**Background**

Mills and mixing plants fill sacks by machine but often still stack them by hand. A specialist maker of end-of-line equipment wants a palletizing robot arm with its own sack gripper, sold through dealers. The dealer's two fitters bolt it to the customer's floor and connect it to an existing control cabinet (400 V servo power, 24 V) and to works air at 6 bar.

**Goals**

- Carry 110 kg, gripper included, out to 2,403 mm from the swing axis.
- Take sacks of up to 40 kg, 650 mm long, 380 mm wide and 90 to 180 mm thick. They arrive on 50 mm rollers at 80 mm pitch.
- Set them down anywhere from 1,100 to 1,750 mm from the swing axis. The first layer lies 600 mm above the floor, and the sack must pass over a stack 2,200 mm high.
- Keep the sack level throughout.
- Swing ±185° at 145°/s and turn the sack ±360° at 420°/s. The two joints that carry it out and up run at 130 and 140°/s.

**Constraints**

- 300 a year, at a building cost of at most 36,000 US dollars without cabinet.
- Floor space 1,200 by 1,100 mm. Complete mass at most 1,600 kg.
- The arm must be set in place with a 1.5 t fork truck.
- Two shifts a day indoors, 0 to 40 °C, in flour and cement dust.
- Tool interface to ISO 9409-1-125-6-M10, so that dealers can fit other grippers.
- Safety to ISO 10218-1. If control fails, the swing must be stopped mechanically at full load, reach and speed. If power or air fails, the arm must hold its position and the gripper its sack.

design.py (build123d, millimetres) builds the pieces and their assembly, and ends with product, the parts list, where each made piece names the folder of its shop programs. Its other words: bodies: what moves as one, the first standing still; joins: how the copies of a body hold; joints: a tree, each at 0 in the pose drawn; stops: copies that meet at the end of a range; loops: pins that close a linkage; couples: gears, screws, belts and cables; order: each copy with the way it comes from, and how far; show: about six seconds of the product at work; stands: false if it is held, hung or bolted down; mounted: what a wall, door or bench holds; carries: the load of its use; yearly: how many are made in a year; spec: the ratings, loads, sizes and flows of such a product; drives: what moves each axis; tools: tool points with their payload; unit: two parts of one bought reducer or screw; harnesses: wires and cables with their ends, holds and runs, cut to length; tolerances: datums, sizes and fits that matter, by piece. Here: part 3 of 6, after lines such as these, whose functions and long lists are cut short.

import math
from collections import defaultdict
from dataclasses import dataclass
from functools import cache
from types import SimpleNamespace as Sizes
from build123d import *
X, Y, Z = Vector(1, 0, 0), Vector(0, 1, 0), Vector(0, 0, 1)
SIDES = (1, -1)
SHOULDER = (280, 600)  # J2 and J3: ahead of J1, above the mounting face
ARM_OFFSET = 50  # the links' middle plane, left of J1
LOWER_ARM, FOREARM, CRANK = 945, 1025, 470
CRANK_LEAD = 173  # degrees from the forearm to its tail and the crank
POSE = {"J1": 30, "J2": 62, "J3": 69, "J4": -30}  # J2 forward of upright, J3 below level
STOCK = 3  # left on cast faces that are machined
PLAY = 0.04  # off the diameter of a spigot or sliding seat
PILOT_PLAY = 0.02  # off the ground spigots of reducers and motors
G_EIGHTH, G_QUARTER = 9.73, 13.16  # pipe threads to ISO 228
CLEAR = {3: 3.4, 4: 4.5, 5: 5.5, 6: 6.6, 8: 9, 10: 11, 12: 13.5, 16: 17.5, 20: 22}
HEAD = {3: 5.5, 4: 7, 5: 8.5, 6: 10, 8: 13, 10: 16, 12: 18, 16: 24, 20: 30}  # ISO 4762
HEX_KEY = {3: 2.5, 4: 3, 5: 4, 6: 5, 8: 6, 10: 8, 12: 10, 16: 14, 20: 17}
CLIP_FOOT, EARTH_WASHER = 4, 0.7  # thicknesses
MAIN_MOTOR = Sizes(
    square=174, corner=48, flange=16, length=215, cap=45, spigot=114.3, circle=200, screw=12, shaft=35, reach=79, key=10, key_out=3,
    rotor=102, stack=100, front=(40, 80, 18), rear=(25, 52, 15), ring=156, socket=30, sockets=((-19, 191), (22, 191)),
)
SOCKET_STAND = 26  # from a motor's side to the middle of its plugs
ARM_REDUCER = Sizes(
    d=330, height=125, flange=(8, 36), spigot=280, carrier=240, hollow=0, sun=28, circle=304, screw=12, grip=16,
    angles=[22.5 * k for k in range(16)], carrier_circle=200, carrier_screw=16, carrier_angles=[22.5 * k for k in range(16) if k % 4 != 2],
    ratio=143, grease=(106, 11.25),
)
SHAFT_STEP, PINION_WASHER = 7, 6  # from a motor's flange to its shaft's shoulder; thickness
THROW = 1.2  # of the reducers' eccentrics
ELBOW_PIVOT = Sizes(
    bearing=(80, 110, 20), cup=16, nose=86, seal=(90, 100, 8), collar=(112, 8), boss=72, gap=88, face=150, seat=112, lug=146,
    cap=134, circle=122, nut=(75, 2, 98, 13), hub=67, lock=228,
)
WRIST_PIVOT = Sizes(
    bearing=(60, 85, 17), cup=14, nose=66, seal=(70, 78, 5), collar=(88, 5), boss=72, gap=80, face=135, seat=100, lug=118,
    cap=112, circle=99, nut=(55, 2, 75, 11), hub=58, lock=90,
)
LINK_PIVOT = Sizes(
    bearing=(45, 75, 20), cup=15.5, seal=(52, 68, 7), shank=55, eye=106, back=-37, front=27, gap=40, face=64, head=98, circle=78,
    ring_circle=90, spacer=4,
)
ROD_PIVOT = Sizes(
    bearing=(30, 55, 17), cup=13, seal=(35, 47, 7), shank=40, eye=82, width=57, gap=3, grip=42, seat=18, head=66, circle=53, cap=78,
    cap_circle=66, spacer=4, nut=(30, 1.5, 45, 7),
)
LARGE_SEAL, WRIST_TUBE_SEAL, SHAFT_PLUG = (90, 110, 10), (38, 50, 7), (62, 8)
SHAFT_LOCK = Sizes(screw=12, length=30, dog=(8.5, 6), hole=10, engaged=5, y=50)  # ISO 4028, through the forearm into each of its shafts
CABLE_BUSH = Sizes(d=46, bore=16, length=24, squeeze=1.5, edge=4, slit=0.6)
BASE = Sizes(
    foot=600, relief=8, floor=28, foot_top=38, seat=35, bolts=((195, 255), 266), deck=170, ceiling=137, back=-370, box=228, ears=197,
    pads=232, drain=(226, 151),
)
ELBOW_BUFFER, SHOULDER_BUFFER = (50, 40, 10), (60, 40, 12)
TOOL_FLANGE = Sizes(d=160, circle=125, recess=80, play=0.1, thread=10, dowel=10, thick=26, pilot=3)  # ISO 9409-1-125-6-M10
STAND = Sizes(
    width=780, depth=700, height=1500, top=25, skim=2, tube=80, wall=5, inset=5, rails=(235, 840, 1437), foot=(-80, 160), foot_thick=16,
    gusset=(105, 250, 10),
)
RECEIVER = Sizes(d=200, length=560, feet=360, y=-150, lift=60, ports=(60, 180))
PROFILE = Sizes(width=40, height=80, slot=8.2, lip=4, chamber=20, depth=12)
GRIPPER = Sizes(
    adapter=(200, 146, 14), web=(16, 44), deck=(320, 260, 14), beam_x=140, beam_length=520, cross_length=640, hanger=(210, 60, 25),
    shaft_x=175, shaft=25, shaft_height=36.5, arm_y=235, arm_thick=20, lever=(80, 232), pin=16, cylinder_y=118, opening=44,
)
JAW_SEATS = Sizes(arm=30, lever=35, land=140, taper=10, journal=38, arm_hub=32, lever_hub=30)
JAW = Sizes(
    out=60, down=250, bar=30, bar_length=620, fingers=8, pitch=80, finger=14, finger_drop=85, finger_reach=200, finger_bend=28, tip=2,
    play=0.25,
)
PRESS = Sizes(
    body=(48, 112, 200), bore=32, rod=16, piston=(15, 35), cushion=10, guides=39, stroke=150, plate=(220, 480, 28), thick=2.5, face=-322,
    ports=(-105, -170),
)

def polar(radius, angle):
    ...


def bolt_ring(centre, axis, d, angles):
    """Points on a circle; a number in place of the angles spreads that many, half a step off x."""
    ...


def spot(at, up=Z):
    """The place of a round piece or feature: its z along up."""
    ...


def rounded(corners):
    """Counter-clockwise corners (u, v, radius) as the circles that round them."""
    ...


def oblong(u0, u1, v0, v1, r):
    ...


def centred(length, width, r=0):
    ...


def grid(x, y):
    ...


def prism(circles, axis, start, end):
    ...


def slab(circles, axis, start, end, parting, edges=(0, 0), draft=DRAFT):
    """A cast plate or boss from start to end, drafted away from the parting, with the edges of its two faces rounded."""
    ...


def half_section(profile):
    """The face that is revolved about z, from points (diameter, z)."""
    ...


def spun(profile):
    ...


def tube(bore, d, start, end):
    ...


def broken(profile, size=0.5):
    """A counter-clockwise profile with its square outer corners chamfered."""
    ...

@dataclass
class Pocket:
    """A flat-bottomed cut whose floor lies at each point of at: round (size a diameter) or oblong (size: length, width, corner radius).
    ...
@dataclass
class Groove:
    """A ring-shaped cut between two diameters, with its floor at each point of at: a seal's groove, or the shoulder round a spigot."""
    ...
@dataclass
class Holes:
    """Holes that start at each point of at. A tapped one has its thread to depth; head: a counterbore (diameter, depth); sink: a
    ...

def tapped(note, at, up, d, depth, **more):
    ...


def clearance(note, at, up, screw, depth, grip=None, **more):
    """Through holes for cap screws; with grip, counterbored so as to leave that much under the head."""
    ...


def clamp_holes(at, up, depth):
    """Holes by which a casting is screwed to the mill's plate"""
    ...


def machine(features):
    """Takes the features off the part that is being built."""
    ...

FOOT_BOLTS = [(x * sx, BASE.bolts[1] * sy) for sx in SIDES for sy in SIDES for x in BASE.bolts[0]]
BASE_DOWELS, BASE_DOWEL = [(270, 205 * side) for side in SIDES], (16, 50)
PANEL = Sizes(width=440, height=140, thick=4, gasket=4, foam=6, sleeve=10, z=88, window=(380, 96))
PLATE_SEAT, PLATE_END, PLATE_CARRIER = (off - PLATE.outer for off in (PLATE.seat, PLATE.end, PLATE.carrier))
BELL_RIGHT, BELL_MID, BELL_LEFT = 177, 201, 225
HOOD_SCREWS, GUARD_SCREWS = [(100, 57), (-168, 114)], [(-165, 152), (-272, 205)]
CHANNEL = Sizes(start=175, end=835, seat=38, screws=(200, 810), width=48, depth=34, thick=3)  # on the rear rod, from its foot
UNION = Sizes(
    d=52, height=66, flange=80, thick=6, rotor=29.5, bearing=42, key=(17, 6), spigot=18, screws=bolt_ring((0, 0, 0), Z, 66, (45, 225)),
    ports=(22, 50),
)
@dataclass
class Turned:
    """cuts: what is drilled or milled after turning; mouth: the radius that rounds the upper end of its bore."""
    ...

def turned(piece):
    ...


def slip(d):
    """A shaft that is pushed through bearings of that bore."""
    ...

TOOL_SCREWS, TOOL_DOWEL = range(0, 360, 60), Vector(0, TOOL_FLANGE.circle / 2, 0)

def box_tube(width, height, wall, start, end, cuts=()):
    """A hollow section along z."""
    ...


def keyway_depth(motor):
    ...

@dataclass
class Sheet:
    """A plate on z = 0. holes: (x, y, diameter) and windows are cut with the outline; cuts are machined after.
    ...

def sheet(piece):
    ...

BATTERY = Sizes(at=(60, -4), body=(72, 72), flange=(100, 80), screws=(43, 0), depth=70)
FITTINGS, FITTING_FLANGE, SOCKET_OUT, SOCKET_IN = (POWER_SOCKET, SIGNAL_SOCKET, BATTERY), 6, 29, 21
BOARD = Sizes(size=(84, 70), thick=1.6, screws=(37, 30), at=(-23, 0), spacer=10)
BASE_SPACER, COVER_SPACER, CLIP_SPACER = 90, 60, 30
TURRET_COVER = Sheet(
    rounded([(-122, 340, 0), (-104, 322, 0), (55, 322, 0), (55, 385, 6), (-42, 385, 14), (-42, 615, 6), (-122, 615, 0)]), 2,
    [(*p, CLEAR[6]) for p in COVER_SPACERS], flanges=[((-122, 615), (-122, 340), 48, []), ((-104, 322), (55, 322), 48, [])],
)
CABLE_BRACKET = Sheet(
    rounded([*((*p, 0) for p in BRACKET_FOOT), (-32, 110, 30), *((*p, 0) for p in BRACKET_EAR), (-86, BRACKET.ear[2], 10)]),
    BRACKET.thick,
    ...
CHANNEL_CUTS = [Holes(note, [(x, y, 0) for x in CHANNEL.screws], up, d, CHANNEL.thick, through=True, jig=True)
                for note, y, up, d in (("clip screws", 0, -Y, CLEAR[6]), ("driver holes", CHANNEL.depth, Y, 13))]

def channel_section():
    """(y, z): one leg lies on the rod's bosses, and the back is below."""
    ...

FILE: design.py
def make_rod_channel():
    with BuildPart() as channel:
        with BuildSketch(Plane.YZ.offset(CHANNEL.start)):
            Polygon(*channel_section(), align=None)
        extrude(amount=CHANNEL.end - CHANNEL.start)
        machine(CHANNEL_CUTS)
    return channel.part


def make_turret_cover():
    return sheet(TURRET_COVER)


def make_cable_bracket():
    return sheet(CABLE_BRACKET)


def make_encoder_board():
    return sheet(Sheet(centred(*BOARD.size), BOARD.thick, [(*p, 3.2) for p in grid(*BOARD.screws)]))


# ================================================================ elbow hood, on the bell crank's left face
HOOD = Sizes(foot=BELL_LEFT, out=338, wall=3, draft=0.055, top=122, hole=(-72, 304, 28), ear=6, insert=7, sleeve=9, collar=1)
HOOD_CLIP = Vector(HOOD.hole[0] + 20, HOOD.hole[1] - 11, HOOD.top + 22)
HOOD_GATE = (HOOD_SCREWS[0][0] + 13, HOOD_SCREWS[0][1])


def hood_shell(inset):
    outline = [(0, 0, 82 - inset), (42, 88, 34 - inset), (-108, 88, 34 - inset)]
    facet = Plane((0, 250, -82), z_dir=(0, 0.83, -0.56)).offset(-inset)
    shell = slab(outline, Y, HOOD.foot, HOOD.out - inset, HOOD.foot, draft=HOOD.draft).split(facet, Keep.BOTTOM)
    return shell.fillet(9 - inset, [e for e in shell.edges() if min((e @ 0).Y, (e @ 1).Y) > HOOD.foot + 1])


@cache
def hood_body():
    (x, top, z), (gate, level) = HOOD_CLIP, HOOD_GATE
    with BuildPart() as body:
        add(hood_shell(0))
        add([slab([(u, v, 12), (0.6 * u, 0.6 * v, 18)], Y, HOOD.foot, HOOD.foot + HOOD.ear, HOOD.foot) for u, v in HOOD_SCREWS])
        # A flat for the gate
        add(slab(oblong(gate - 8, gate, level - 4, level + 4, 1), Y, HOOD.foot, HOOD.foot + HOOD.ear, HOOD.foot))
        add([slab(outline, Y, HOOD.foot, top, HOOD.foot) for outline in ([(x, z, 8)], oblong(x - 2.2, x + 2.2, HOOD.top - 7, z, 1.6))])
    return body.part


def make_elbow_hood():
    (x, y, d), boss = HOOD.hole, HOOD_CLIP.Y - HOOD.foot
    with BuildPart() as hood:
        add(hood_body())
        add(hood_shell(HOOD.wall), mode=Mode.SUBTRACT)
        add(prism([(x, y, d / 2), (x, HOOD.foot - 10, d / 2 + 2)], Z, HOOD.top - 11, HOOD.top + 1), mode=Mode.SUBTRACT)
        add(
            spot(HOOD_CLIP, Y) * spun([(0, -boss), (HOOD.insert + 3, -boss), (HOOD.insert, -13), (HOOD.insert, 0), (0, 0)]),
            mode=Mode.SUBTRACT,
        )
        machine([Holes("sleeves", [(u, HOOD.foot + HOOD.ear, v) for u, v in HOOD_SCREWS], Y, HOOD.sleeve, HOOD.ear, through=True)])
    return hood.part


# ================================================================ stand: a MIG-welded frame of square tube
LEG = (STAND.width / 2 - STAND.inset - STAND.tube / 2, STAND.depth / 2 - STAND.inset - STAND.tube / 2)
TOP_UNDER = STAND.height + STAND.skim - STAND.top
LEG_LENGTH, LONG_RAIL, SHORT_RAIL = TOP_UNDER - STAND.foot_thick, 2 * LEG[0] - STAND.tube, 2 * LEG[1] - STAND.tube
ANCHORS = [(115, -48), (115, 115), (-48, 115)]
VENT = [Holes("vent, not shown", [(0, -STAND.tube / 2, 0)], -Y, 5, STAND.wall + 1, through=True, jig=True)]
STAND_SEAT = STAND.top - STAND.skim  # the base's four seats are milled level after welding
STAND_TOP = Sheet(centred(STAND.width, STAND.depth, 8), STAND.top, windows=[[(0, 0, 170)]], cuts=[
    clamp_holes([(*p, STAND.top) for p in grid(275, 130) + grid(130, 240)], Z, STAND.top),
    Pocket("base seats", [(*p, STAND_SEAT) for p in grid(BASE.pads, BASE.pads)], Z, (136, 136, 40), STAND.skim),
    tapped("base bolts", [(-y, x, STAND_SEAT) for x, y in FOOT_BOLTS], Z, 20, STAND_SEAT, through=True, jig=True),
    Holes("dowels", [(-y, x, STAND_SEAT) for x, y in BASE_DOWELS], Z, BASE_DOWEL[0], 15, reamed=True, jig=True),
])
STAND_FOOT = Sheet(oblong(*STAND.foot, *STAND.foot, 10), STAND.foot_thick, [(*p, CLEAR[20]) for p in ANCHORS])
STAND_GUSSET = Sheet(
    [(0, 0, 0), (STAND.gusset[0], 0, 0), (STAND.gusset[0], 20, 0), (18, STAND.gusset[1], 0), (0, STAND.gusset[1], 0)], STAND.gusset[2]
)
RECEIVER_BEARER = Sheet(
    centred(60, 2 * LEG[1] + 40, 4), 10,
    cuts=[tapped("receiver screws", [(0, RECEIVER.y + 85 * s, 10) for s in SIDES], Z, 8, 10, through=True, jig=True)],
)


def square_tube(length):
    return box_tube(STAND.tube, STAND.tube, STAND.wall, -length / 2, length / 2, VENT)


def make_stand_leg():
    return square_tube(LEG_LENGTH)


def make_long_rail():
    return square_tube(LONG_RAIL)


def make_short_rail():
    return square_tube(SHORT_RAIL)


def make_stand_top():
    return sheet(STAND_TOP)


def make_stand_foot():
    return sheet(STAND_FOOT)


def make_stand_gusset():
    return sheet(STAND_GUSSET)


def make_receiver_bearer():
    return sheet(RECEIVER_BEARER)


# ================================================================ gripper
WEB_X, WEB_SCREWS = GRIPPER.adapter[0] / 2 - GRIPPER.web[0] / 2 - 2, (-60, 0, 60)
DECK_Z = -GRIPPER.adapter[2] - GRIPPER.web[1] - GRIPPER.deck[2]
BEAM_Z, BEAM_UNDER = DECK_Z - PROFILE.height / 2, DECK_Z - PROFILE.height
CROSS_Y = (GRIPPER.beam_length + PROFILE.width) / 2
SHAFT_Z = BEAM_UNDER - GRIPPER.hanger[2] - GRIPPER.shaft_height
DECK_SCREWS, PRESS_SCREWS, HANGER_SCREWS, BLOCK_SCREWS = grid(GRIPPER.beam_x, 112), grid(15, 48), (0, 115), (-52.5, 52.5)
VALVES = Sizes(x=132, size=(56, 150, 52), screws=grid(0, 84), foot=(110, 6))
DECK_CLIPS = grid(0, 112)
LEVER_PIN = polar(*GRIPPER.lever)
FINGERS = [(k - (JAW.fingers - 1) / 2) * JAW.pitch for k in range(JAW.fingers)]
SIDE_PLATE_SCREWS = (-160, -205)
ADAPTER_CUTS = [
    Groove("spigot for ISO 9409-1-125-6-M10", [(0, 0, 0)], Z, TOOL_FLANGE.recess - TOOL_FLANGE.play, 256, 6, spigot=True),
    Pocket("cable way", [(0, 0, -GRIPPER.adapter[2] - 0.5)], Z, 60, GRIPPER.adapter[2] + 6.5),
    clearance("tool screws", bolt_ring((0, 0, 0), Z, TOOL_FLANGE.circle, TOOL_SCREWS), Z, TOOL_FLANGE.thread, GRIPPER.adapter[2]),
    Holes("tool dowel", [TOOL_DOWEL], Z, TOOL_FLANGE.dowel, 8.5, reamed=True),
    tapped(
        "web screws", [(WEB_X * side, y, -GRIPPER.adapter[2]) for side in SIDES for y in WEB_SCREWS], -Z, 8, GRIPPER.adapter[2],
        through=True, jig=True,
    ),
]
ADAPTER_WEB = Sheet(
    centred(GRIPPER.adapter[1], GRIPPER.web[1]), GRIPPER.web[0],
    cuts=[clearance("screws", [(x, GRIPPER.web[1] / 2, GRIPPER.web[0] / 2) for x in WEB_SCREWS], Y, 8, GRIPPER.web[1], jig=True)],
)
GRIPPER_DECK = Sheet(centred(*GRIPPER.deck[:2], 8), GRIPPER.deck[2], cuts=[
    clearance(
        "screws", [(*p, 0) for p in DECK_SCREWS + PRESS_SCREWS + [(WEB_X * side, y) for side in SIDES for y in WEB_SCREWS]], -Z, 8,
        GRIPPER.deck[2], jig=True,
    ),
    tapped("clip screws", [(*p, GRIPPER.deck[2]) for p in DECK_CLIPS], Z, 6, GRIPPER.deck[2], through=True, jig=True),
    tapped("valve screws", [(VALVES.foot[0], y, GRIPPER.deck[2]) for _, y in VALVES.screws], Z, 6, GRIPPER.deck[2], through=True, jig=True),
])
HANGER_X = (-75, GRIPPER.hanger[0] - 75)
HANGER_CUTS = [
    clearance("beam screws", [(x, 0, 0) for x in HANGER_SCREWS], -Z, 8, GRIPPER.hanger[2], grip=GRIPPER.deck[2]),
    tapped("bearing screws", [(x, 0, 0) for x in BLOCK_SCREWS], -Z, 10, GRIPPER.hanger[2], through=True, jig=True),
]
BEAM_GRIP = PROFILE.width - PROFILE.depth - 2
LONG_BEAM_CUTS = [
    tapped("end screws", [(0, y, side * GRIPPER.beam_length / 2) for y in (-20, 20)], Z * side, 8, 28, jig=True) for side in SIDES
]
CROSS_BEAM_CUTS = [
    clearance("beam screws", [(PROFILE.width / 2, y, z) for y, z in grid(20, GRIPPER.beam_x)], X, 8, PROFILE.width, grip=BEAM_GRIP)
]
HUB_PIN = Sizes(d=8, length=60)
# What is pinned to a jaw's shaft: its place along it, its seat and the way of its pin.
JAW_HUBS = [("Jaw lever", GRIPPER.cylinder_y, JAW_SEATS.lever, Y), *(("Swing arm", side * GRIPPER.arm_y, JAW_SEATS.arm, X) for side in SIDES)]


def jaw_shaft(s=JAW_SEATS):
    end = CROSS_Y + 22
    low, high = (
        [
            (s.lever, GRIPPER.cylinder_y + side * s.land / 2), (slip(s.arm), GRIPPER.cylinder_y + side * (s.land / 2 + s.taper)),
            (slip(s.arm), side * (end - s.journal)), (GRIPPER.shaft, side * (end - s.journal)), (GRIPPER.shaft, side * end), (0, side * end),
        ]
        for side in (-1, 1)
    )
    pins = [Holes("cross pin", [out * d / 2 + Z * z], out, HUB_PIN.d, d, through=True, reamed=True, jig=True) for _, z, d, out in JAW_HUBS]
    return Turned([*low[::-1], *high], pins)


def pinned_hub(bore, radius, thick, out):
    return [
        Pocket("shaft bore", [Z * -0.5], Z, bore, thick + 0.5, cored=bore - STOCK, fit=True),
        Holes("cross pin", [out * radius + Z * thick / 2], out, HUB_PIN.d, 2 * radius + 16, through=True, reamed=True, over=12, jig=True),
    ]


JAW_SHAFT = jaw_shaft()
ARM_INSIDE, ARM_OUTSIDE = JAW.out - JAW.bar / 2, JAW.out + JAW.bar / 2
ARM_OUTLINE = [(0, 0, JAW_SEATS.arm_hub), (ARM_INSIDE - 70, -140, -70), (ARM_INSIDE, -JAW.down, 0), (ARM_OUTSIDE, -JAW.down, 0), (58, -82, 32)]
SWING_ARM = Sheet(ARM_OUTLINE, GRIPPER.arm_thick, [(0, 0, JAW_SEATS.arm - STOCK)], cuts=[
    *pinned_hub(JAW_SEATS.arm, JAW_SEATS.arm_hub, GRIPPER.arm_thick, X),
    tapped("bar screw", [(JAW.out, -JAW.down, GRIPPER.arm_thick / 2)], -Y, 8, 24, jig=True),
    tapped("side plate screws", [(ARM_INSIDE, y, GRIPPER.arm_thick / 2) for y in SIDE_PLATE_SCREWS], -X, 6, 16, jig=True),
])
LEVER_THICK = 15
JAW_LEVER = Sheet([(0, 0, JAW_SEATS.lever_hub), (*LEVER_PIN, 18)], LEVER_THICK, [(0, 0, JAW_SEATS.lever - STOCK)], cuts=[
    *pinned_hub(JAW_SEATS.lever, JAW_SEATS.lever_hub, LEVER_THICK, Y),
    Holes("clevis pin", [(*LEVER_PIN, LEVER_THICK)], Z, GRIPPER.pin, LEVER_THICK, through=True, reamed=True, jig=True),
])
SIDE_PLATE = Sheet(oblong(-300, 300, -246, -142, 6), 3, [(side * GRIPPER.arm_y, y, CLEAR[6]) for side in SIDES for y in SIDE_PLATE_SCREWS])
PRESS_X, PRESS_Y = PRESS.plate[0] / 2 - 2 * PRESS.thick, PRESS.plate[1] / 2
PRESS_PLATE = Sheet(centred(2 * PRESS_X, 2 * PRESS_Y), PRESS.thick, [(*p, CLEAR[8]) for p in PRESS_SCREWS],
                    flanges=[((PRESS_X * side, -PRESS_Y * side), (PRESS_X * side, PRESS_Y * side), PRESS.plate[2], []) for side in SIDES])
FINGER_BAR_CUTS = [
    Holes("fingers", [(0, y, JAW.bar / 2) for y in FINGERS], Z, JAW.finger + JAW.play, JAW.bar, through=True, jig=True),
    clearance("arm screws", [(0, side * GRIPPER.arm_y, JAW.bar / 2) for side in SIDES], Z, 8, JAW.bar, jig=True),
    clearance("finger screws", [(JAW.bar / 2, y, 0) for y in FINGERS], X, 6, JAW.bar / 2, jig=True),
]
FINGER_CUTS = [  # each screw draws its finger hard against the side of the bore
    tapped("screw", [(JAW.finger / 2, 0, -JAW.bar / 2)], X, 6, JAW.finger, through=True, jig=True)
]


def profile_section():
    """Outline and central void of a 40 x 80 profile with 8 mm slots."""
    p, outline = PROFILE, []
    half = [(p.slot / 2, 0), (p.slot / 2, p.lip), (p.chamber / 2, p.lip), (p.chamber / 2, p.lip + 3), (p.chamber / 2 - 5, p.depth)]
    slot = [(-u, v) for u, v in half] + half[::-1]
    for k, (reach, length, middles) in enumerate([(p.width / 2, p.height, (-20, 20)), (p.height / 2, p.width, (0,))] * 2):
        side = [(2 - length / 2, 0), *((m + u, v) for m in middles for u, v in slot), (length / 2 - 2, 0)]
        outline += [Vector(reach - v, u).rotate(Axis.Z, 90 * k) for u, v in side]
    return [(round(v.X, 2), round(v.Y, 2)) for v in outline], [(15, 0), (5, 11), (-5, 11), (-15, 0), (-5, -11), (5, -11)]


def profile_beam(length, cuts):
    outline, void = profile_section()
    with BuildPart() as part:
        with BuildSketch():
            Polygon(*outline, align=None)
            Polygon(*void, align=None, mode=Mode.SUBTRACT)
        extrude(amount=length / 2, both=True)
        machine(cuts)
    return part.part


def make_long_beam():
    return profile_beam(GRIPPER.beam_length, LONG_BEAM_CUTS)


def make_cross_beam():
    return profile_beam(GRIPPER.cross_length, CROSS_BEAM_CUTS)


def make_adapter_plate():
    length, width, thick = GRIPPER.adapter
    with BuildPart() as plate:
        with BuildSketch(Plane.XY.offset(-thick)):
            Rectangle(length, width)
        extrude(amount=thick + ADAPTER_CUTS[0].depth)
        machine(ADAPTER_CUTS)
    return plate.part


def make_adapter_web():
    return sheet(ADAPTER_WEB)


def make_gripper_deck():
    return sheet(GRIPPER_DECK)

def make_hanger():
    _, width, thick = GRIPPER.hanger
    with BuildPart() as hanger:
        add(prism(oblong(*HANGER_X, -width / 2, width / 2, 0), Z, 0, thick))
        machine(HANGER_CUTS)
    return hanger.part


def make_jaw_shaft():
    return turned(JAW_SHAFT)


def make_swing_arm():
    return sheet(SWING_ARM)


def make_jaw_lever():
    return sheet(JAW_LEVER)


def make_side_plate():
    return sheet(SIDE_PLATE)


def make_press_plate():
    return sheet(PRESS_PLATE)


def make_finger_bar():
    with BuildPart() as bar:
        Box(JAW.bar, JAW.bar_length, JAW.bar)
        machine(FINGER_BAR_CUTS)
    return bar.part


def make_finger():
    with BuildPart() as finger:
        with BuildLine(Plane.XZ):
            FilletPolyline((0, 0), (0, -JAW.finger_drop), (-JAW.finger_reach, -JAW.finger_drop), radius=JAW.finger_bend)
        with BuildSketch():
            Circle(JAW.finger / 2)
        sweep()
        chamfer([e for face in finger.faces().filter_by(GeomType.PLANE) for e in face.edges()], JAW.tip)
        machine(FINGER_CUTS)
    return finger.part


# ================================================================ bought: servo motors
def round_piece(profile, cuts=()):
    with BuildPart() as part:
        revolve(half_section(profile), Axis.Z)
        machine(cuts)
    return part.part


def octagon(flats, corner, r=4):
    a, b = flats / 2, flats / 2 - corner
    return rounded([(u, v, r) for u, v in ((a, -b), (a, b), (b, a), (-b, a), (-a, b), (-a, -b), (-b, -a), (b, -a))])


def motor_levels(m):
    """Heights above the flange face of what the frame holds."""
    room, winding = 10 + m.front[2], m.square // 10
    shield = room + m.stack + 2 * winding
    return Sizes(front=6, room=room, stack=room + winding, shield=shield, brake=shield + m.rear[2], back=m.length - 4, bore=m.square - 16)


def make_motor_frame(m):
    z = motor_levels(m)
    with BuildPart() as frame:
        add(prism(octagon(m.square, m.screw - 2), Z, 0, m.flange))
        add(prism(octagon(m.square - 3, m.corner - 1), Z, m.flange, m.length))
        add([prism(octagon(m.square, m.corner), Z, *span) for span in ((m.flange, z.room + 12), (z.shield, m.length))])
        add(spun(broken(tube(0, m.spigot - PILOT_PLAY, -5, 1))))
        add(
            spun([
                (0, -5), (m.front[0] + 14, -5), (m.front[0] + 14, z.front), (m.front[1], z.front), (m.front[1], z.room), (z.bore, z.room),
                (z.bore, z.shield), (m.rear[1], z.shield), (m.rear[1], z.brake), (z.bore - 20, z.brake), (z.bore - 20, z.back),
                (m.rear[0] + 2, z.back), (m.rear[0] + 2, m.length), (0, m.length),
            ]),
            mode=Mode.SUBTRACT,
        )
        machine([clearance("screws", bolt_ring((0, 0, m.flange), Z, m.circle, 4), Z, m.screw, m.flange)])
    return frame.part


def make_motor_stator(m):
    z = motor_levels(m)
    low, high, gap = z.stack, z.stack + m.stack, m.rotor + 1.6
    return round_piece([
        (gap + 8, z.room + 3), (z.bore - 10, z.room + 3), (z.bore - 10, low), (z.bore, low), (z.bore, high), (z.bore - 10, high),
        (z.bore - 10, z.shield - 3), (gap + 8, z.shield - 3), (gap + 8, high), (gap, high), (gap, low), (gap + 8, low),
    ])


def shaft_thread(m):
    return tapped("draw screw", [(0, 0, -m.reach)], -Z, 8, 18)


def make_motor_rotor(m):
    z = motor_levels(m)
    front, rear, shoulder = m.front[0], m.rear[0], z.front + m.front[2]
    with BuildPart() as rotor:
        revolve(
            half_section(
                broken([
                    (0, -m.reach), (m.shaft, -m.reach), (m.shaft, -SHAFT_STEP), (front, -SHAFT_STEP), (front, shoulder), (front + 6, shoulder),
                    (front + 6, z.stack), (m.rotor, z.stack), (m.rotor, z.stack + m.stack), (rear + 6, z.stack + m.stack),
                    (rear + 6, z.shield), (rear, z.shield), (rear, m.length + 8), (0, m.length + 8),
                ])
            ),
            Axis.Z,
        )
        add(prism([(0, h, (m.key - PLAY) / 2) for h in (m.key - m.reach, -m.key - 12)], X, 0, m.shaft / 2 + m.key_out))
        machine([shaft_thread(m)])
    return rotor.part


def make_motor_brake(m):
    z = motor_levels(m)
    return round_piece([
        (m.rear[1] - 4, z.brake), (z.bore - 26, z.brake), (z.bore - 26, z.back - 2), (m.rear[0] + 1, z.back - 2),
        (m.rear[0] + 1, z.brake + 2), (m.rear[1] - 4, z.brake + 2),
    ])


def make_motor_encoder(m):
    d, top = m.rear[0] + 35, m.length + m.cap - 10
    return round_piece([(m.rear[0] + 1, m.length), (d, m.length), (d, top), (0, top), (0, m.length + 10), (m.rear[0] + 1, m.length + 10)])


def make_motor_cap(m):
    flats, top = round(0.74 * m.square), m.length + m.cap
    corner = round(0.28 * flats)
    with BuildPart() as cap:
        add(prism(octagon(flats + 8, corner - 10), Z, m.length, m.length + 7))
        add([spot(at) * make_cap_screw(4, 6) for at in bolt_ring((0, 0, m.length + 7), Z, flats + 13, 4)])
        add(slab(octagon(flats, corner, 14), Z, m.length, top, m.length, (0, 6), draft=0.08))
        add(slab(octagon(flats - 6, corner - 2, 11), Z, m.length, top - 3, m.length, (0, 3), draft=0.08), mode=Mode.SUBTRACT)
        add(slab([(0, 0, flats / 4)], Z, top - 1, top + 3, top, (0, 2)))
    return cap.part


def make_motor_seal(m):
    return make_lip_seal((m.front[0], m.front[0] + 14, 7), oversize=0)


def make_angle_socket(size, stand=SOCKET_STAND):
    """A keyed angle receptacle that stands on z = 0 with its mouth toward +x."""
    with BuildPart() as socket:
        add(prism(centred(size + 2, size + 2, 3), Z, 0, 4))
        add(slab([(0, 0, size / 2)], Z, 4, stand + size / 2 + 1, 0, (0, size / 4), draft=0))
        add(prism([(0, stand, size / 2 - 2)], X, 0, size))
    return socket.part


def make_ball_ring(size, outer):
    bore, d, width = size
    middle = (bore + d) / 2
    if outer:
        return round_piece([
            (middle + 2, 0), (d, 0), (d, width), (middle + 2, width), (middle + 2, 0.75 * width), (middle + 4, 0.5 * width),
            (middle + 2, 0.25 * width),
        ])
    return round_piece([
        (bore, 0), (middle + 1.9, 0), (middle + 1.9, 0.25 * width), (middle + 3.9, 0.5 * width), (middle + 1.9, 0.75 * width),
        (middle + 1.9, width), (bore, width),
    ])


# ================================================================ bought: cycloidal reducers
# They stand along z from the carrier's face; teeth and lobes are left out
def reducer_levels(r):
    """Heights and diameters inside a reducer"""
    seal, flange, middle, hold, race, top, gears, end = (
        round(r.height * share) for share in (0.18, 0.32, 0.47, 0.62, 0.76, 0.82, 0.85, 0.96)
    )
    bore = round(1.06 * r.carrier)
    cranks = round((bore + r.sun) / 2) - 4
    return Sizes(
        seal=seal, flange=flange, middle=middle, hold=hold, race=race, top=top, gears=gears, end=end, bore=bore,
        seat=round(0.94 * r.carrier), cranks=cranks, crank=round((r.carrier - r.sun) / 6), centre=r.sun + 0.1 if r.hollow else 58,
    )


def carrier_threads(r):
    return tapped("carrier screws", bolt_ring((0, 0, 0), Z, r.carrier_circle, r.carrier_angles), -Z, r.carrier_screw, r.carrier_screw + 9)


def sleeve_threads(r):
    return tapped("gear screws", bolt_ring((0, 0, r.sun_top), Z, r.sun_circle, 6), Z, r.sun_screw, r.sun_top - r.height - 2, through=True)


def make_reducer_case(r):
    z, (low, high) = reducer_levels(r), r.flange
    profile = [
        (z.bore, low), (r.d, low), (r.d, high), (r.spigot - PILOT_PLAY, high), (r.spigot - PILOT_PLAY, r.height), (z.bore, r.height),
        (z.bore, z.hold), (r.carrier, z.hold), (r.carrier, z.flange), (z.bore, z.flange),
    ]
    with BuildPart() as case:
        revolve(half_section(broken(profile, 1)), Axis.Z)
        with BuildSketch(Plane.XY.offset(z.flange + 2)):
            with PolarLocations(r.carrier / 2, 40, 4.5):
                Circle(r.carrier / 70)
        extrude(amount=z.hold - z.flange - 4)
        machine([clearance("screws", bolt_ring((0, 0, low), Z, r.circle, r.angles), -Z, r.screw, high - low, grip=r.grip)])
    return case.part


def make_reducer_carrier(r):
    z = reducer_levels(r)
    with BuildPart() as carrier:
        revolve(
            half_section(
                broken([
                    (z.centre, 0), (r.carrier - PILOT_PLAY, 0), (r.carrier - PILOT_PLAY, z.seal), (z.seat, z.seal), (z.seat, z.flange),
                    (z.centre, z.flange),
                ])
            ),
            Axis.Z,
        )
        with BuildSketch(Plane.XY.offset(z.flange)):
            with PolarLocations(z.cranks / 2, 3, 60):
                Circle(z.crank / 2 + 2)
        extrude(amount=z.hold - z.flange)
        revolve(
            half_section([
                (z.centre, z.hold), (z.seat, z.hold), (z.seat, z.race), (r.carrier - 2, z.race), (r.carrier - 2, z.top), (z.centre, z.top)
            ]),
            Axis.Z,
        )
        machine([
            carrier_threads(r),
            Holes("grease way", [(*polar(*r.grease), 0)], -Z, 5, z.flange, through=True),
            Holes("crankshafts", bolt_ring((0, 0, z.top), Z, z.cranks, (0, 120, 240)), Z, z.crank, z.top - z.flange + 3, through=True),
        ])
    return carrier.part


def make_cycloid_disc(r):
    z = reducer_levels(r)
    with BuildPart() as disc:
        with BuildSketch():
            Circle(0.47 * r.carrier)
            Circle(z.centre / 2 + 3, mode=Mode.SUBTRACT)
            with PolarLocations(z.cranks / 2, 3):
                Circle(z.crank / 2 + 2, mode=Mode.SUBTRACT)
            with PolarLocations(z.cranks / 2, 3, 60):
                Circle(z.crank / 2 + 4, mode=Mode.SUBTRACT)
        extrude(amount=z.middle - z.flange - 2)
    return disc.part


def make_reducer_crankshaft(r):
    """A crankshaft with its two eccentrics and its spur gear."""
    z = reducer_levels(r)
    with BuildPart() as shaft:
        add(prism([(0, 0, z.crank / 2)], Z, z.flange - 3, z.gears))
        add(prism([(0, 0, (z.cranks - r.sun - 1) / 2)], Z, z.gears, z.end))
        add(prism([(THROW, 0, z.crank / 2 + 2)], Z, z.flange + 1, z.middle - 1))
        add(prism([(-THROW, 0, z.crank / 2 + 2)], Z, z.middle, z.hold - 1))
    return shaft.part


def main_bearing(r):
    z = reducer_levels(r)
    return z.seat, z.bore, min(z.flange - z.seal, z.race - z.hold)


def make_reducer_seal(r):
    return make_lip_seal((r.carrier - PILOT_PLAY, reducer_levels(r).bore, reducer_levels(r).seal - r.flange[0] - 2), oversize=0)


def make_reducer_cover(r):
    """Closes the case over the spur gears; grease passes through its windows."""
    return round_piece(
        tube(0, reducer_levels(r).bore, r.height - 3, r.height),
        [Holes("windows", bolt_ring((0, 0, r.height), Z, r.carrier_circle, 6), Z, 30, 3, through=True)],
    )


def make_input_sleeve(r):
    low, neck = reducer_levels(r).hold, r.height + 2
    return round_piece(
        broken([
            (r.hollow, low), (r.sun, low), (r.sun, neck), (r.sun_flange - PLAY, neck), (r.sun_flange - PLAY, r.sun_top),
            (r.hollow, r.sun_top),
        ]),
        [sleeve_threads(r)],
    )


DRAW_SCREW = clearance("draw screw", [(0, 0, ARM_REDUCER.height - 4)], Z, 8, 106, grip=96)


def make_input_gear():
    """Keyed and screwed on a shoulder motor's shaft; it reaches through the carrier to the spur gears."""
    m, r, tip = MAIN_MOTOR, ARM_REDUCER, PLATE_CARRIER + MAIN_MOTOR.reach
    with BuildPart() as gear:
        revolve(
            half_section(
                broken([
                    (m.shaft, tip - 70), (54, tip - 70), (54, tip + 12), (r.sun, tip + 24), (r.sun, r.height - 4), (0, r.height - 4),
                    (0, tip), (m.shaft, tip),
                ])
            ),
            Axis.Z,
        )
        add(prism(oblong(0, keyway_depth(m), -m.key / 2, m.key / 2, 0), Z, tip - 70, tip), mode=Mode.SUBTRACT)
        machine([DRAW_SCREW])
    return gear.part


# ================================================================ bought: bearings, seals and fasteners
PIVOTS = {"Elbow": ELBOW_PIVOT, "Wrist": WRIST_PIVOT, "Link": LINK_PIVOT, "Rod": ROD_PIVOT}
SEALS = {name: pivot.seal for name, pivot in PIVOTS.items()} | {"Large": LARGE_SEAL, "Wrist tube": WRIST_TUBE_SEAL}
DOWELS = {"Tool dowel": (TOOL_FLANGE.dowel, 18), "Base dowel": BASE_DOWEL}
BUFFERS = {"Shoulder buffer": SHOULDER_BUFFER, "Elbow buffer": ELBOW_BUFFER}
SPACERS = {
    "Board spacer": (3, BOARD.spacer, 3), "Short spacer": (6, CLIP_SPACER, 10), "Long spacer": (6, COVER_SPACER, 10),
    "Base spacer": (6, BASE_SPACER, 10),
}


def make_taper_ring(size, outer, cup=None):
    """Cup, or cone with its rollers; the cup's back is at z = 0."""
    bore, d, width = size
    small, large = (bore + share * (d - bore) for share in (0.6, 0.85))
    if outer:
        cup = cup or width
        return round_piece([(small, 0), (d, 0), (d, cup), (small + (large - small) * cup / width, cup)])
    return round_piece([(bore, 0), (small - 0.08, 0), (large - 0.08, width), (bore, width)])


def make_lip_seal(size, oversize=0.3):
    """Drawn as moulded: the lip is smaller than its shaft, and the rubber case larger than its bore."""
    bore, d, width = size
    lip = bore - min(0.12 * (d - bore), 1.8)
    return round_piece([
        (bore + 1, 0), (d + oversize, 0), (d + oversize, width), (d - 3, width), (d - 3, 2), (bore + 3, 2), (bore + 2.5, width - 1),
        (lip, width - 1), (lip, width - 2),
    ])


def make_locknut(pivot):
    """DIN 981, with a locking insert."""
    d, _, outside, height = pivot.nut
    with BuildPart() as nut:
        face = round(d + 0.55 * (outside - d))
        revolve(half_section(broken([(d, 0), (face, 0), (outside, 0.29 * (outside - face)), (outside, height), (d, height)])), Axis.Z)
        with PolarLocations(outside / 2, 4, 45):
            Box(5, 6, 3 * height, mode=Mode.SUBTRACT)
    return nut.part


def make_o_ring(bore, cord):
    with BuildPart() as ring:
        Torus((bore + cord) / 2, cord / 2)
    return ring.part


def socket_screw(profile, key, depth):
    top = max(z for _, z in profile)
    with BuildPart() as screw:
        revolve(half_section(profile), Axis.Z)
        with BuildSketch(Plane.XY.offset(top)):
            RegularPolygon(key / 2, 6, major_radius=False)
        extrude(amount=-depth, mode=Mode.SUBTRACT)
    return screw.part


def shank(d, length):
    return [(0, -length), (d - 1, -length), (d, 0.5 - length)]


def make_cap_screw(d, length):
    return socket_screw([*shank(d, length), (d, 0), (HEAD[d], 0), (HEAD[d], 0.9 * d), (HEAD[d] - 0.2 * d, d), (0, d)], HEX_KEY[d], 0.55 * d)


def make_countersunk_screw(d, length):
    return socket_screw([*shank(d, length), (d, -0.62 * d), (2.24 * d, 0), (0, 0)], 0.6 * d, 0.44 * d)


def make_set_screw(d, length):
    return socket_screw([*shank(d, length), (d, 0), (0, 0)], d / 2, 0.6 * d)


def make_dowel(d, length):
    return round_piece(broken(tube(0, d, 0, length), 0.8))


def make_hex_spacer(d, length, stud):
    """Male below z = 0, female at the top."""
    with BuildPart() as spacer:
        with BuildSketch():
            RegularPolygon(HEAD[d] / 2, 6, major_radius=False)
        extrude(amount=length)
        add(spun([*shank(d, stud), (d, 0), (0, 0)]))
        add(spun(tube(0, d, length - 2.8 * d, length)), mode=Mode.SUBTRACT)
    return spacer.part


def make_floor_anchor():
    """Stud, washer and nut as one piece, without what lies in the concrete"""
    seat = STAND.foot_thick
    with BuildPart() as anchor:
        revolve(
            half_section([
                (0, 0), (20, 0), (20, seat), (37, seat), (37, seat + 3), (20, seat + 3), (20, seat + 30), (17, seat + 32), (0, seat + 32)
            ]),
            Axis.Z,
        )
        with BuildSketch(Plane.XY.offset(seat + 3)):
            RegularPolygon(15, 6, major_radius=False)
        extrude(amount=18)
    return anchor.part


def make_buffer(d, height, stud):
    return round_piece([*shank(stud, stud + 1), (stud, 0), (d, 0), (d, height - 6), (d - 6, height), (0, height)])


def make_shaft_lock_screw():
    d, length, (dog, reach) = SHAFT_LOCK.screw, SHAFT_LOCK.length, SHAFT_LOCK.dog
    return socket_screw([(0, -length), (dog, -length), (dog, reach - length), (d, reach + 1 - length), (d, 0), (0, 0)], d / 2, 0.6 * d)


def make_shaft_plug():
    """Drawn as moulded, larger than its bore."""
    d, width = SHAFT_PLUG
    return round_piece([(0, 0), (d + 0.3, 0), (d + 0.3, width), (d - 4, width), (d - 4, 2), (0, 2)])


def make_cable_bush():
    """Slit to go round the cables, and drawn as moulded, larger than its seat."""
    g = CABLE_BUSH
    with BuildPart() as bush:
        revolve(half_section(tube(g.bore, g.d + g.squeeze, 0, g.length)), Axis.Z)
        fillet(bush.edges().filter_by(GeomType.CIRCLE).group_by(Edge.length)[0], g.edge)
        Box(g.d, g.slit, 3 * g.length, align=(Align.MIN, Align.CENTER, Align.CENTER), mode=Mode.SUBTRACT)
    return bush.part


def make_grease_nipple():
    """DIN 71412 A, M6."""
    with BuildPart() as nipple:
        revolve(half_section([*shank(6, 6), (6, 0), (5, 0), (5, 7), (6.5, 9), (4.5, 11.5), (0, 11.5)]), Axis.Z)
        with BuildSketch():
            RegularPolygon(4, 6, major_radius=False)
        extrude(amount=4)
    return nipple.part


def make_grease_plug():
    """DIN 906, R 1/8."""
    return socket_screw([*shank(G_EIGHTH, 8), (G_EIGHTH, 0), (0, 0)], 5, 4)


def hex_fitting(thread, stud, flats, height, body):
    """A fitting that is screwed in to its hexagon, which stands on z = 0; body."""
    with BuildPart() as fitting:
        revolve(half_section([*shank(thread, stud), (thread, 0), (body[0][0], 0), *body, (0, body[-1][1])]), Axis.Z)
        with BuildSketch():
            RegularPolygon(flats / 2, 6, major_radius=False)
        extrude(amount=height)
    return fitting.part


def make_relief_vent():
    return hex_fitting(6, 6, 10, 5, [(8, 9), (6, 11)])


def make_slot_nut():
    """For an 8 mm slot, along x; its shoulders lie under the lips at z = 0."""
    half = [(3.9, 2.5), (3.9, 0), (8.5, 0), (8.5, -3), (4.8, -6.7)]
    with BuildPart() as nut:
        with BuildSketch(Plane.YZ):
            Polygon(*half[::-1], *((-u, v) for u, v in half), align=None)
        extrude(amount=11, both=True)
        Cylinder(4, 20, mode=Mode.SUBTRACT)
    return nut.part


def make_hood_sleeve():
    d, top = HOOD.sleeve - 0.4, HOOD.ear + HOOD.collar
    return round_piece([(CLEAR[6], 0), (d, 0), (d, HOOD.ear), (14, HOOD.ear), (14, top), (CLEAR[6], top)])


def make_panel_sleeve():
    return round_piece(tube(CLEAR[6], PANEL.sleeve, 0, PANEL.gasket))


def make_hub_pin():
    """ISO 8752, as it sits in its hole."""
    with BuildPart() as pin:
        revolve(half_section(broken(tube(HUB_PIN.d - 3, HUB_PIN.d + PLAY, 0, HUB_PIN.length))), Axis.Z)
        Box(HUB_PIN.d, 0.6, 3 * HUB_PIN.length, align=(Align.MIN, Align.CENTER, Align.CENTER), mode=Mode.SUBTRACT)
    return pin.part


def make_earth_lock_washer():
    """DIN 6798 A 6.4."""
    with BuildPart() as washer:
        with BuildSketch():
            Circle(5.5)
            Circle(3.2, mode=Mode.SUBTRACT)
            with PolarLocations(5.5, 12):
                Rectangle(2, 0.6, mode=Mode.SUBTRACT)
        extrude(amount=EARTH_WASHER)
    return washer.part


def make_hood_insert():
    return round_piece(tube(6, HOOD.insert, -12, 0))


# ================================================================ bought: electrics and air
def clip_offset(d):
    """The middle of a P-clip's bundle, from the foot of its screw."""
    return Vector(d / 2 + 11, 0, d / 2 + 2)


def make_cable_clip(d):
    x, _, z = clip_offset(d)
    with BuildPart() as clip:
        add(prism([(x, z, z)], Y, -8, 8))
        add(prism(rounded([(-8, -7, 5), (x - 1, -7, 0), (x - 1, 7, 0), (-8, 7, 5)]), Z, 0, CLIP_FOOT))
        add(prism([(x, z, d / 2)], Y, -8, 8), mode=Mode.SUBTRACT)
        Cylinder(CLEAR[6] / 2, 10, mode=Mode.SUBTRACT)
    return clip.part


def panel_fitting(part, outside):
    """A flanged body that goes through the panel; its flange stands on z = 0."""
    with BuildPart() as fitting:
        add(prism(centred(*part.flange, 4), Z, 0, FITTING_FLANGE))
        add(outside)
        machine([clearance("screws", [(*p, FITTING_FLANGE) for p in grid(*part.screws)], Z, 4, FITTING_FLANGE)])
    return fitting.part


def make_panel_socket(part):
    """Its two locking levers are drawn shut."""
    width, end = part.body[0] / 2, part.body[1] / 2
    levers = [prism([(side * (end - 19), 14, 5), (side * (end + 2), SOCKET_OUT - 4, 4)], X, -width - 3, width + 3) for side in SIDES]
    return panel_fitting(part, [prism(centred(*part.body, 3), Z, -SOCKET_IN, SOCKET_OUT + 1), *levers])


def make_battery_box():
    return panel_fitting(BATTERY, slab(centred(*BATTERY.body, 6), Z, -BATTERY.depth, 16, 0, (0, 3), draft=0))


def make_air_bulkhead():
    with BuildPart() as fitting:
        add(spun(broken(tube(6, 16, -22, 22))))
        with BuildSketch():
            RegularPolygon(11, 6, major_radius=False)
            Circle(3, mode=Mode.SUBTRACT)
        extrude(amount=8)
    return fitting.part


def make_bulkhead_nut():
    with BuildPart() as nut:
        with BuildSketch():
            RegularPolygon(11, 6, major_radius=False)
            Circle(8, mode=Mode.SUBTRACT)
        extrude(amount=6)
    return nut.part


def make_union_stator():
    u = UNION
    with BuildPart() as stator:
        revolve(
            half_section(
                broken([
                    (42, 0), (u.flange, 0), (u.flange, u.thick), (u.d, u.thick), (u.d, u.height), (0, u.height), (0, u.height - 4),
                    (u.rotor + PLAY, u.height - 4), (u.rotor + PLAY, 4), (42, 4),
                ])
            ),
            Axis.Z,
        )
        add(spun(tube(0, u.bearing + PLAY, 8 - PLAY, 15 + PLAY)), mode=Mode.SUBTRACT)
        add([prism([(0, z, 7.5)], X, u.d / 2 - 4, u.d / 2 + 12) for z in u.ports])
        machine([clearance("screws", [at + Z * u.thick for at in u.screws], Z, 5, u.thick)])
    return stator.part


def make_union_rotor():
    """It runs in the union's own bearings; its shank floats in the wrist tube, which turns it by a key."""
    reach, half = UNION.key[0] - 0.25, UNION.key[1] / 2 - 0.25
    with BuildPart() as rotor:
        revolve(half_section(broken(tube(0, UNION.rotor, -UNION.spigot, UNION.height - 4))), Axis.Z)
        add(spun(tube(0, UNION.bearing, 8, 15)))
        add(prism(oblong(0, reach, -half, half, 0), Z, 2 - UNION.spigot, 0))
    return rotor.part


GAUGE = tapped("gauge", [(-190, -RECEIVER.d / 2 - 8, 45)], -Y, 12, 36, through=True)
RECEIVER_PORTS = {
    piece: tapped("port", [at], up, G_QUARTER, depth, through=True)
    for piece, at, up, depth in (
        ("Dump valve", (RECEIVER.ports[0], 0, RECEIVER.d / 2 + 25), Z, 30),
        ("Safety valve", (RECEIVER.ports[1], 0, RECEIVER.d / 2 + 25), Z, 30),
        ("Drain cock", (0, 0, -RECEIVER.d / 2 - 12), -Z, 17),
        ("Filter regulator", (RECEIVER.length / 2 + 12, 0, 0), X, 17),
    )
}
DUMP_VALVE, FILTER_REGULATOR = 62, 84  # lengths


def make_air_receiver():
    r, half, floor = RECEIVER.d / 2, RECEIVER.length / 2, -RECEIVER.d / 2 - RECEIVER.lift
    with BuildPart() as receiver:
        add(slab([(0, 0, r)], X, -half, half, 0, (40, 40), draft=0))
        for x, _ in grid(RECEIVER.feet / 2, 0):
            add(prism(oblong(-62, 62, floor, -60, 0), X, x - 3, x + 3))
            add(prism(oblong(x - 25, x + 25, -100, 100, 5), Z, floor, floor + 6))
        add(spot(GAUGE.at[0], Y) * spun(tube(0, 24, 0, 48)))
        add([spot(port.at[0], port.up) * spun(tube(0, 24, -port.depth, 0)) for port in RECEIVER_PORTS.values()])
        add(slab([(0, 0, r - 3)], X, 3 - half, half - 3, 0, (37, 37), draft=0), mode=Mode.SUBTRACT)
        machine([
            clearance("feet", [(*p, floor + 6) for p in grid(RECEIVER.feet / 2, 85)], Z, 8, 6),
            *RECEIVER_PORTS.values(),
            GAUGE,
        ])
    return receiver.part


def make_safety_valve():
    return hex_fitting(G_QUARTER, 9, 19, 10, [(17, 42), (12, 46), (12, 56)])


def make_drain_cock():
    with BuildPart() as cock:
        add(hex_fitting(G_QUARTER, 9, 19, 24, [(10, 34)]))
        add(prism([(0, 14, 5), (26, 14, 3)], Y, -14, -9))
    return cock.part


def make_dump_valve():
    """Drawn open."""
    with BuildPart() as valve:
        add(hex_fitting(G_QUARTER, 9, 24, 46, [(15, DUMP_VALVE)]))
        add(prism([(0, 23, 7)], Y, 11, 22))
        add(prism([(0, 23, 9), (0, 95, 6)], Y, 22, 26))
        add(spun(tube(0, 6, -9, DUMP_VALVE)), mode=Mode.SUBTRACT)
    return valve.part


def make_filter_regulator():
    """Its air runs along z, and its bowl hangs toward -y."""
    with BuildPart() as unit:
        add(hex_fitting(G_QUARTER, 9, 19, 30, [(16, FILTER_REGULATOR)]))
        add(prism(centred(42, 42, 4), Z, 30, 72))
        add(spot(Z * 51, Y) * spun([(0, -112), (10, -112), (10, -100), (38, -90), (38, 40), (30, 44), (30, 72), (0, 72)]))
        add(spun(tube(0, 6, -9, FILTER_REGULATOR)), mode=Mode.SUBTRACT)
    return unit.part


def make_pressure_gauge():
    return round_piece([*shank(12, 10), (12, 0), (56, 0), (60, 4), (60, 24), (52, 24), (52, 21), (0, 21)])


def make_pillow_block():
    """UCP205, about its shaft along z, with its foot toward +y."""
    height = GRIPPER.shaft_height
    with BuildPart() as block:
        add(prism(oblong(-70, 70, height - 15, height, 3), Z, -19, 19))
        add(prism([(0, 0, 34), (34, height - 10, 4), (-34, height - 10, 4)], Z, -13, 13))
        add(spun([(0, -20), (40, -20), (40, -6), (44, 0), (40, 6), (40, 20), (0, 20)]), mode=Mode.SUBTRACT)
        machine([clearance("screws", [(x, height, 0) for x in BLOCK_SCREWS], Y, 10, 15)])
    return block.part


COLLAR_THREAD = tapped("set screw", [(0, -18, 16.5)], -Y, 6, 6, through=True)


def make_pillow_block_insert():
    bore = GRIPPER.shaft + PLAY
    profile = [(bore, -14), (36, -14), (36, -10), (39.9, -10), (39.9, -6), (43.9, 0), (39.9, 6), (39.9, 10), (36, 10), (36, 21), (bore, 21)]
    return round_piece(profile, [COLLAR_THREAD])


# The jaw cylinder lies along x from its rear pin: a compact body with cushioned ends and a lengthened rod.
CYLINDER_FOOT = (-GRIPPER.beam_x, BEAM_UNDER - 40)


def cylinder_span(opening):
    x, z = polar(GRIPPER.lever[0], GRIPPER.lever[1] + opening)
    return Vector(GRIPPER.shaft_x + x - CYLINDER_FOOT[0], 0, SHAFT_Z + z - CYLINDER_FOOT[1])


CYLINDER = Sizes(
    bore=80, rod=20, square=96, start=33, end=153, cap=20, piston=(53, 73), cushion=12, bypass=-26, length=cylinder_span(0).length,
    stroke=cylinder_span(GRIPPER.opening).length - cylinder_span(0).length, clevis=(16, 32),
)
JAW_PORTS = tapped(
    "ports", [(x, -CYLINDER.square / 2, 0) for x in (CYLINDER.start + CYLINDER.cap / 2, CYLINDER.end - CYLINDER.cap / 2)], -Y, G_QUARTER, 10
)
# A one-way flow control in each port throttles the air that leaves: their needles set each stroke's speed and bring the jaws into step.
# At the listed speeds a jaw then meets its cushions with 2.9 J and the press with 0.35 J. branch: its height and reach
JAW_THROTTLE = Sizes(thread=G_QUARTER, stud=9, d=20, height=28, way=7, branch=(17, 24))
PRESS_THROTTLE = Sizes(thread=G_EIGHTH, stud=7, d=13, height=20, way=4, branch=(12, 15), mouth=28, pilot=12.2)
PRESS_VALVES = ("Press holding valve", "Press flow control")  # on the ports that send the press down and up
THROTTLE_OUTLET = tapped("outlet", [(JAW_THROTTLE.branch[1], 0, JAW_THROTTLE.branch[0])], X, G_QUARTER, 10)
PORT_FITTING = Sizes(length=30, branch=(17, 18))
E_CLIP = Sizes(groove=12, d=23, thick=1.3, at=CYLINDER.clevis[1] + 0.4)  # DIN 6799


def make_clevis_pin():
    """Its head lies below z = 0."""
    d, low, high = GRIPPER.pin - PLAY, E_CLIP.at, E_CLIP.at + E_CLIP.thick + 0.05
    return round_piece([
        (0, -4), (24, -4), (24, 0), (d, 0), (d, low), (E_CLIP.groove, low), (E_CLIP.groove, high), (d, high), (d, high + 2),
        (d - 2, high + 3), (0, high + 3),
    ])


def make_clevis_clip():
    with BuildPart() as clip:
        with BuildSketch():
            Circle(E_CLIP.d / 2)
            Circle(E_CLIP.groove / 2, mode=Mode.SUBTRACT)
            Rectangle(E_CLIP.d, 0.85 * E_CLIP.groove, align=(Align.MIN, Align.CENTER), mode=Mode.SUBTRACT)
        extrude(amount=E_CLIP.thick)
    return clip.part


def clevis(x, way, depth):
    """A fork round a pin at x, whose root lies that way along x."""
    gap, width = CYLINDER.clevis
    fork = prism([(x, 0, width / 2), (x + (depth + 1) * way, 0, width / 2)], Y, -width / 2, width / 2)
    return fork.cut(
        prism(oblong(x - depth, x + depth, -20, 20, 0), Y, -gap / 2, gap / 2), prism([(x, 0, GRIPPER.pin / 2 + 0.02)], Y, -width, width)
    )


def cylinder_room(c, out):
    """Along z to where the rod comes out. Near each end a spear of the piston shuts the cap's recess, and the air that is left cushions
    it through a needle's bypass."""
    start, end, seal, recess, bush = c.piston[0], c.piston[1] + c.stroke, c.rod + 4 + 2 * PLAY, c.rod + 9, c.rod + 2 * PLAY
    rear, front = (
        [(c.bore, z), (seal, z), (seal, z + 3 * way), (recess, z + 3 * way), (recess, z + (c.cushion + 1) * way)]
        for z, way in ((start, -1), (end, 1))
    )
    return spun([(0, rear[-1][1]), *rear[::-1], *front, (bush, front[-1][1]), (bush, out), (0, out)])


def piston(c, tip):
    """With its two spears and its rod, along z."""
    (rear, front), d, spear = c.piston, c.bore - 2 * PLAY, c.rod + 4
    return spun([
        (0, rear - c.cushion), (spear, rear - c.cushion), (spear, rear), (d, rear), (d, front), (spear, front), (spear, front + c.cushion),
        (c.rod, front + c.cushion), (c.rod, tip), (0, tip),
    ])


def make_jaw_cylinder():
    c = CYLINDER
    with BuildPart() as barrel:
        add(prism(centred(c.square - 4, c.square - 4, 12), X, c.start, c.end))
        add([prism(centred(c.square, c.square, 6), X, x, x + c.cap) for x in (c.start, c.end - c.cap)])
        add(clevis(0, 1, 27))
        add([Pos(x, c.bypass, c.square / 2 + 4) * make_set_screw(6, 6) for x, _, _ in JAW_PORTS.at])  # cushion needles
        add([prism([(x, 0, 3.5)], Y, y, -c.rod / 2 - 2) for x, y, _ in JAW_PORTS.at], mode=Mode.SUBTRACT)
        add(prism([(c.bypass, 0, 0.75)], X, *(x for x, _, _ in JAW_PORTS.at)), mode=Mode.SUBTRACT)
        machine([JAW_PORTS])
        add(spot((0, 0, 0), X) * cylinder_room(c, c.end), mode=Mode.SUBTRACT)
    return barrel.part


def flow_control(f, branch, ways, cuts=()):
    """Screwed into a cylinder's port, with its needle's locknut and knob on top and a swivelling branch toward +x."""
    (height, reach), top = f.branch, f.height
    needle = [(10, top), (10, top + 3), (5, top + 3), (5, top + 7), (10, top + 7), (10, top + 13)]
    with BuildPart() as valve:
        add(hex_fitting(f.thread, f.stud, f.d + 1, 5, [(f.d, top), *needle]))
        add(branch)
        add([spun(tube(0, f.way + 1, -f.stud, top - 4)), prism([(0, height, f.way / 2)], X, 0, reach), *ways], mode=Mode.SUBTRACT)
        machine(cuts)
    return valve.part


def make_jaw_flow_control(f=JAW_THROTTLE):
    height, reach = f.branch
    return flow_control(f, prism([(0, height, f.d / 2 - 1)], X, 0, reach), [], [THROTTLE_OUTLET])


def make_press_flow_control(f=PRESS_THROTTLE):
    """Its branch ends in a push-in elbow beside the knob. A second one, for the pilot hose, points toward +y."""
    height, reach = f.branch
    elbow = [prism([(0, height, 4.5)], X, 0, reach), prism([(reach, 0, 6)], Z, height - 6, f.mouth)]
    pilot, pilot_way = (prism([(0, height, r)], Y, 0, f.pilot) for r in (4, 1.5))
    return flow_control(f, [*elbow, pilot], [prism([(reach, 0, f.way / 2 + 0.5)], Z, height - 3, f.mouth), pilot_way])


def make_port_fitting(d):
    """Screwed into a flow control's branch, with a push-in end on top and a swivelling branch of its own toward +x."""
    (height, reach), stud = PORT_FITTING.branch, JAW_THROTTLE.stud
    with BuildPart() as fitting:
        add(hex_fitting(G_QUARTER, stud, d + 1, 6, [(d, PORT_FITTING.length)]))
        add(prism([(0, height, 5)], X, 0, reach))
        add([spun(tube(0, 6, -stud, PORT_FITTING.length)), prism([(0, height, 1.5)], X, 0, reach)], mode=Mode.SUBTRACT)
    return fitting.part


def make_jaw_piston_rod():
    c = CYLINDER
    with BuildPart() as rod:
        add(spot((0, 0, 0), X) * piston(c, c.length - 37))
        add(clevis(c.length, -1, 32))
    return rod.part


FOOT_SCREWS = (-32, 32)


def make_clevis_foot():
    """About its pin along y, with its seat above."""
    seat = BEAM_UNDER - CYLINDER_FOOT[1]
    with BuildPart() as foot:
        add(prism(centred(36, 84, 4), Z, seat - GRIPPER.deck[2], seat))
        add(prism([(0, 0, 17), (15, seat - 10, 2), (-15, seat - 10, 2)], Y, -7.5, 7.5))
        add(prism([(0, 0, GRIPPER.pin / 2)], Y, -8, 8), mode=Mode.SUBTRACT)
        machine([clearance("screws", [(0, y, seat) for y in FOOT_SCREWS], Z, 8, GRIPPER.deck[2])])
    return foot.part


# The press cylinder hangs from z = 0 and has two guide rods.
PRESS_END = PRESS.face - DECK_Z
PRESS_PORTS = tapped("ports", [(PRESS.body[0] / 2 + 12, 0, z) for z in PRESS.ports], X, G_EIGHTH, 8)
PRESS_THREADS = tapped("screws", [(*p, 0) for p in PRESS_SCREWS], Z, 8, 14)
RAM_THREADS = tapped("screws", [(*p, PRESS_END) for p in PRESS_SCREWS], -Z, 8, 16, through=True)


def make_press_cylinder():
    (width, length, height), gallery = PRESS.body, PRESS.bore / 2 + 4
    recesses = (7 - PRESS.piston[0], -7 - PRESS.piston[1] - PRESS.stroke)
    with BuildPart() as body:
        add(prism(centred(width, length, 6), Z, -height, 0))
        for (x, _, port), recess in zip(PRESS_PORTS.at, recesses):
            add(prism([(0, port, 8)], X, 0, x))
            add(spot((width / 2 + 4, 0, recess), X) * make_set_screw(6, 6))  # cushion needle
            add(prism([(0, port, 1.5)], X, gallery, x), mode=Mode.SUBTRACT)
            add(prism([(gallery, 0, 2)], Z, min(port, recess) - 2, max(port, recess) + 2), mode=Mode.SUBTRACT)
            add(prism([(0, recess, 1.5)], X, 0, gallery), mode=Mode.SUBTRACT)
        add(prism([(PRESS.bore / 2 - 1.5, 0, 0.5)], Z, *sorted(recesses)), mode=Mode.SUBTRACT)
        add(spot((0, 0, 0), -Z) * cylinder_room(PRESS, height), mode=Mode.SUBTRACT)
        add([prism([(0, y, PRESS.rod / 2 + PLAY)], Z, -height, -2) for _, y in grid(0, PRESS.guides)], mode=Mode.SUBTRACT)
        machine([PRESS_THREADS, PRESS_PORTS])
    return body.part


def make_press_ram():
    with BuildPart() as ram:
        add(prism(centred(44, 110, 4), Z, PRESS_END, PRESS_END + 16))
        add(spot((0, 0, 0), -Z) * piston(PRESS, -PRESS_END))
        add([prism([(0, y, PRESS.rod / 2)], Z, PRESS_END, -4) for _, y in grid(0, PRESS.guides)])
        machine([RAM_THREADS])
    return ram.part


def make_valve_terminal():
    width, length, height = VALVES.size
    x, thick = VALVES.foot[0] - VALVES.x, VALVES.foot[1]
    with BuildPart() as valves:
        add(prism(centred(width, length, 3), Z, 0, 26))
        add([prism(oblong(-25, 25, y - 20, y + 20, 3), Z, 26, height) for y in (-46, 0, 46)])
        add(prism(oblong(width / 2 - 4, width / 2 + 14, 28, 44, 2), Z, 4, 24))  # pressure switch
        add(prism(oblong(-width / 2 - 1, x + 9, -length / 2 - 17, length / 2 + 17, 3), Z, 0, thick))
        machine([clearance("screws", [(x, y, thick) for _, y in VALVES.screws], Z, 6, thick)])
    return valves.part


def swung(point, angle):
    """The place of a link whose pivot lies at point (ahead, up) and whose x rises by angle."""
    return TURRET_AT * Pos(point[0], ARM_OFFSET, point[1]) * Rot(0, -angle, 0)


def plus(a, b):
    return a[0] + b[0], a[1] + b[1]

LOWER_RISE, FORE_RISE = 90 - POSE["J2"], -POSE["J3"]
ELBOW = plus(SHOULDER, polar(LOWER_ARM, LOWER_RISE))
ROD_MIDDLE = ROD_PIVOT.gap + ROD_PIVOT.width / 2
FLOOR = Location()
BASE_AT = Pos(0, 0, STAND.height) * Rot(0, 0, 90)
TURRET_AT = BASE_AT * Rot(0, 0, POSE["J1"])
LOWER_AT = swung(SHOULDER, LOWER_RISE)
CRANK_AT = swung(SHOULDER, FORE_RISE + CRANK_LEAD)
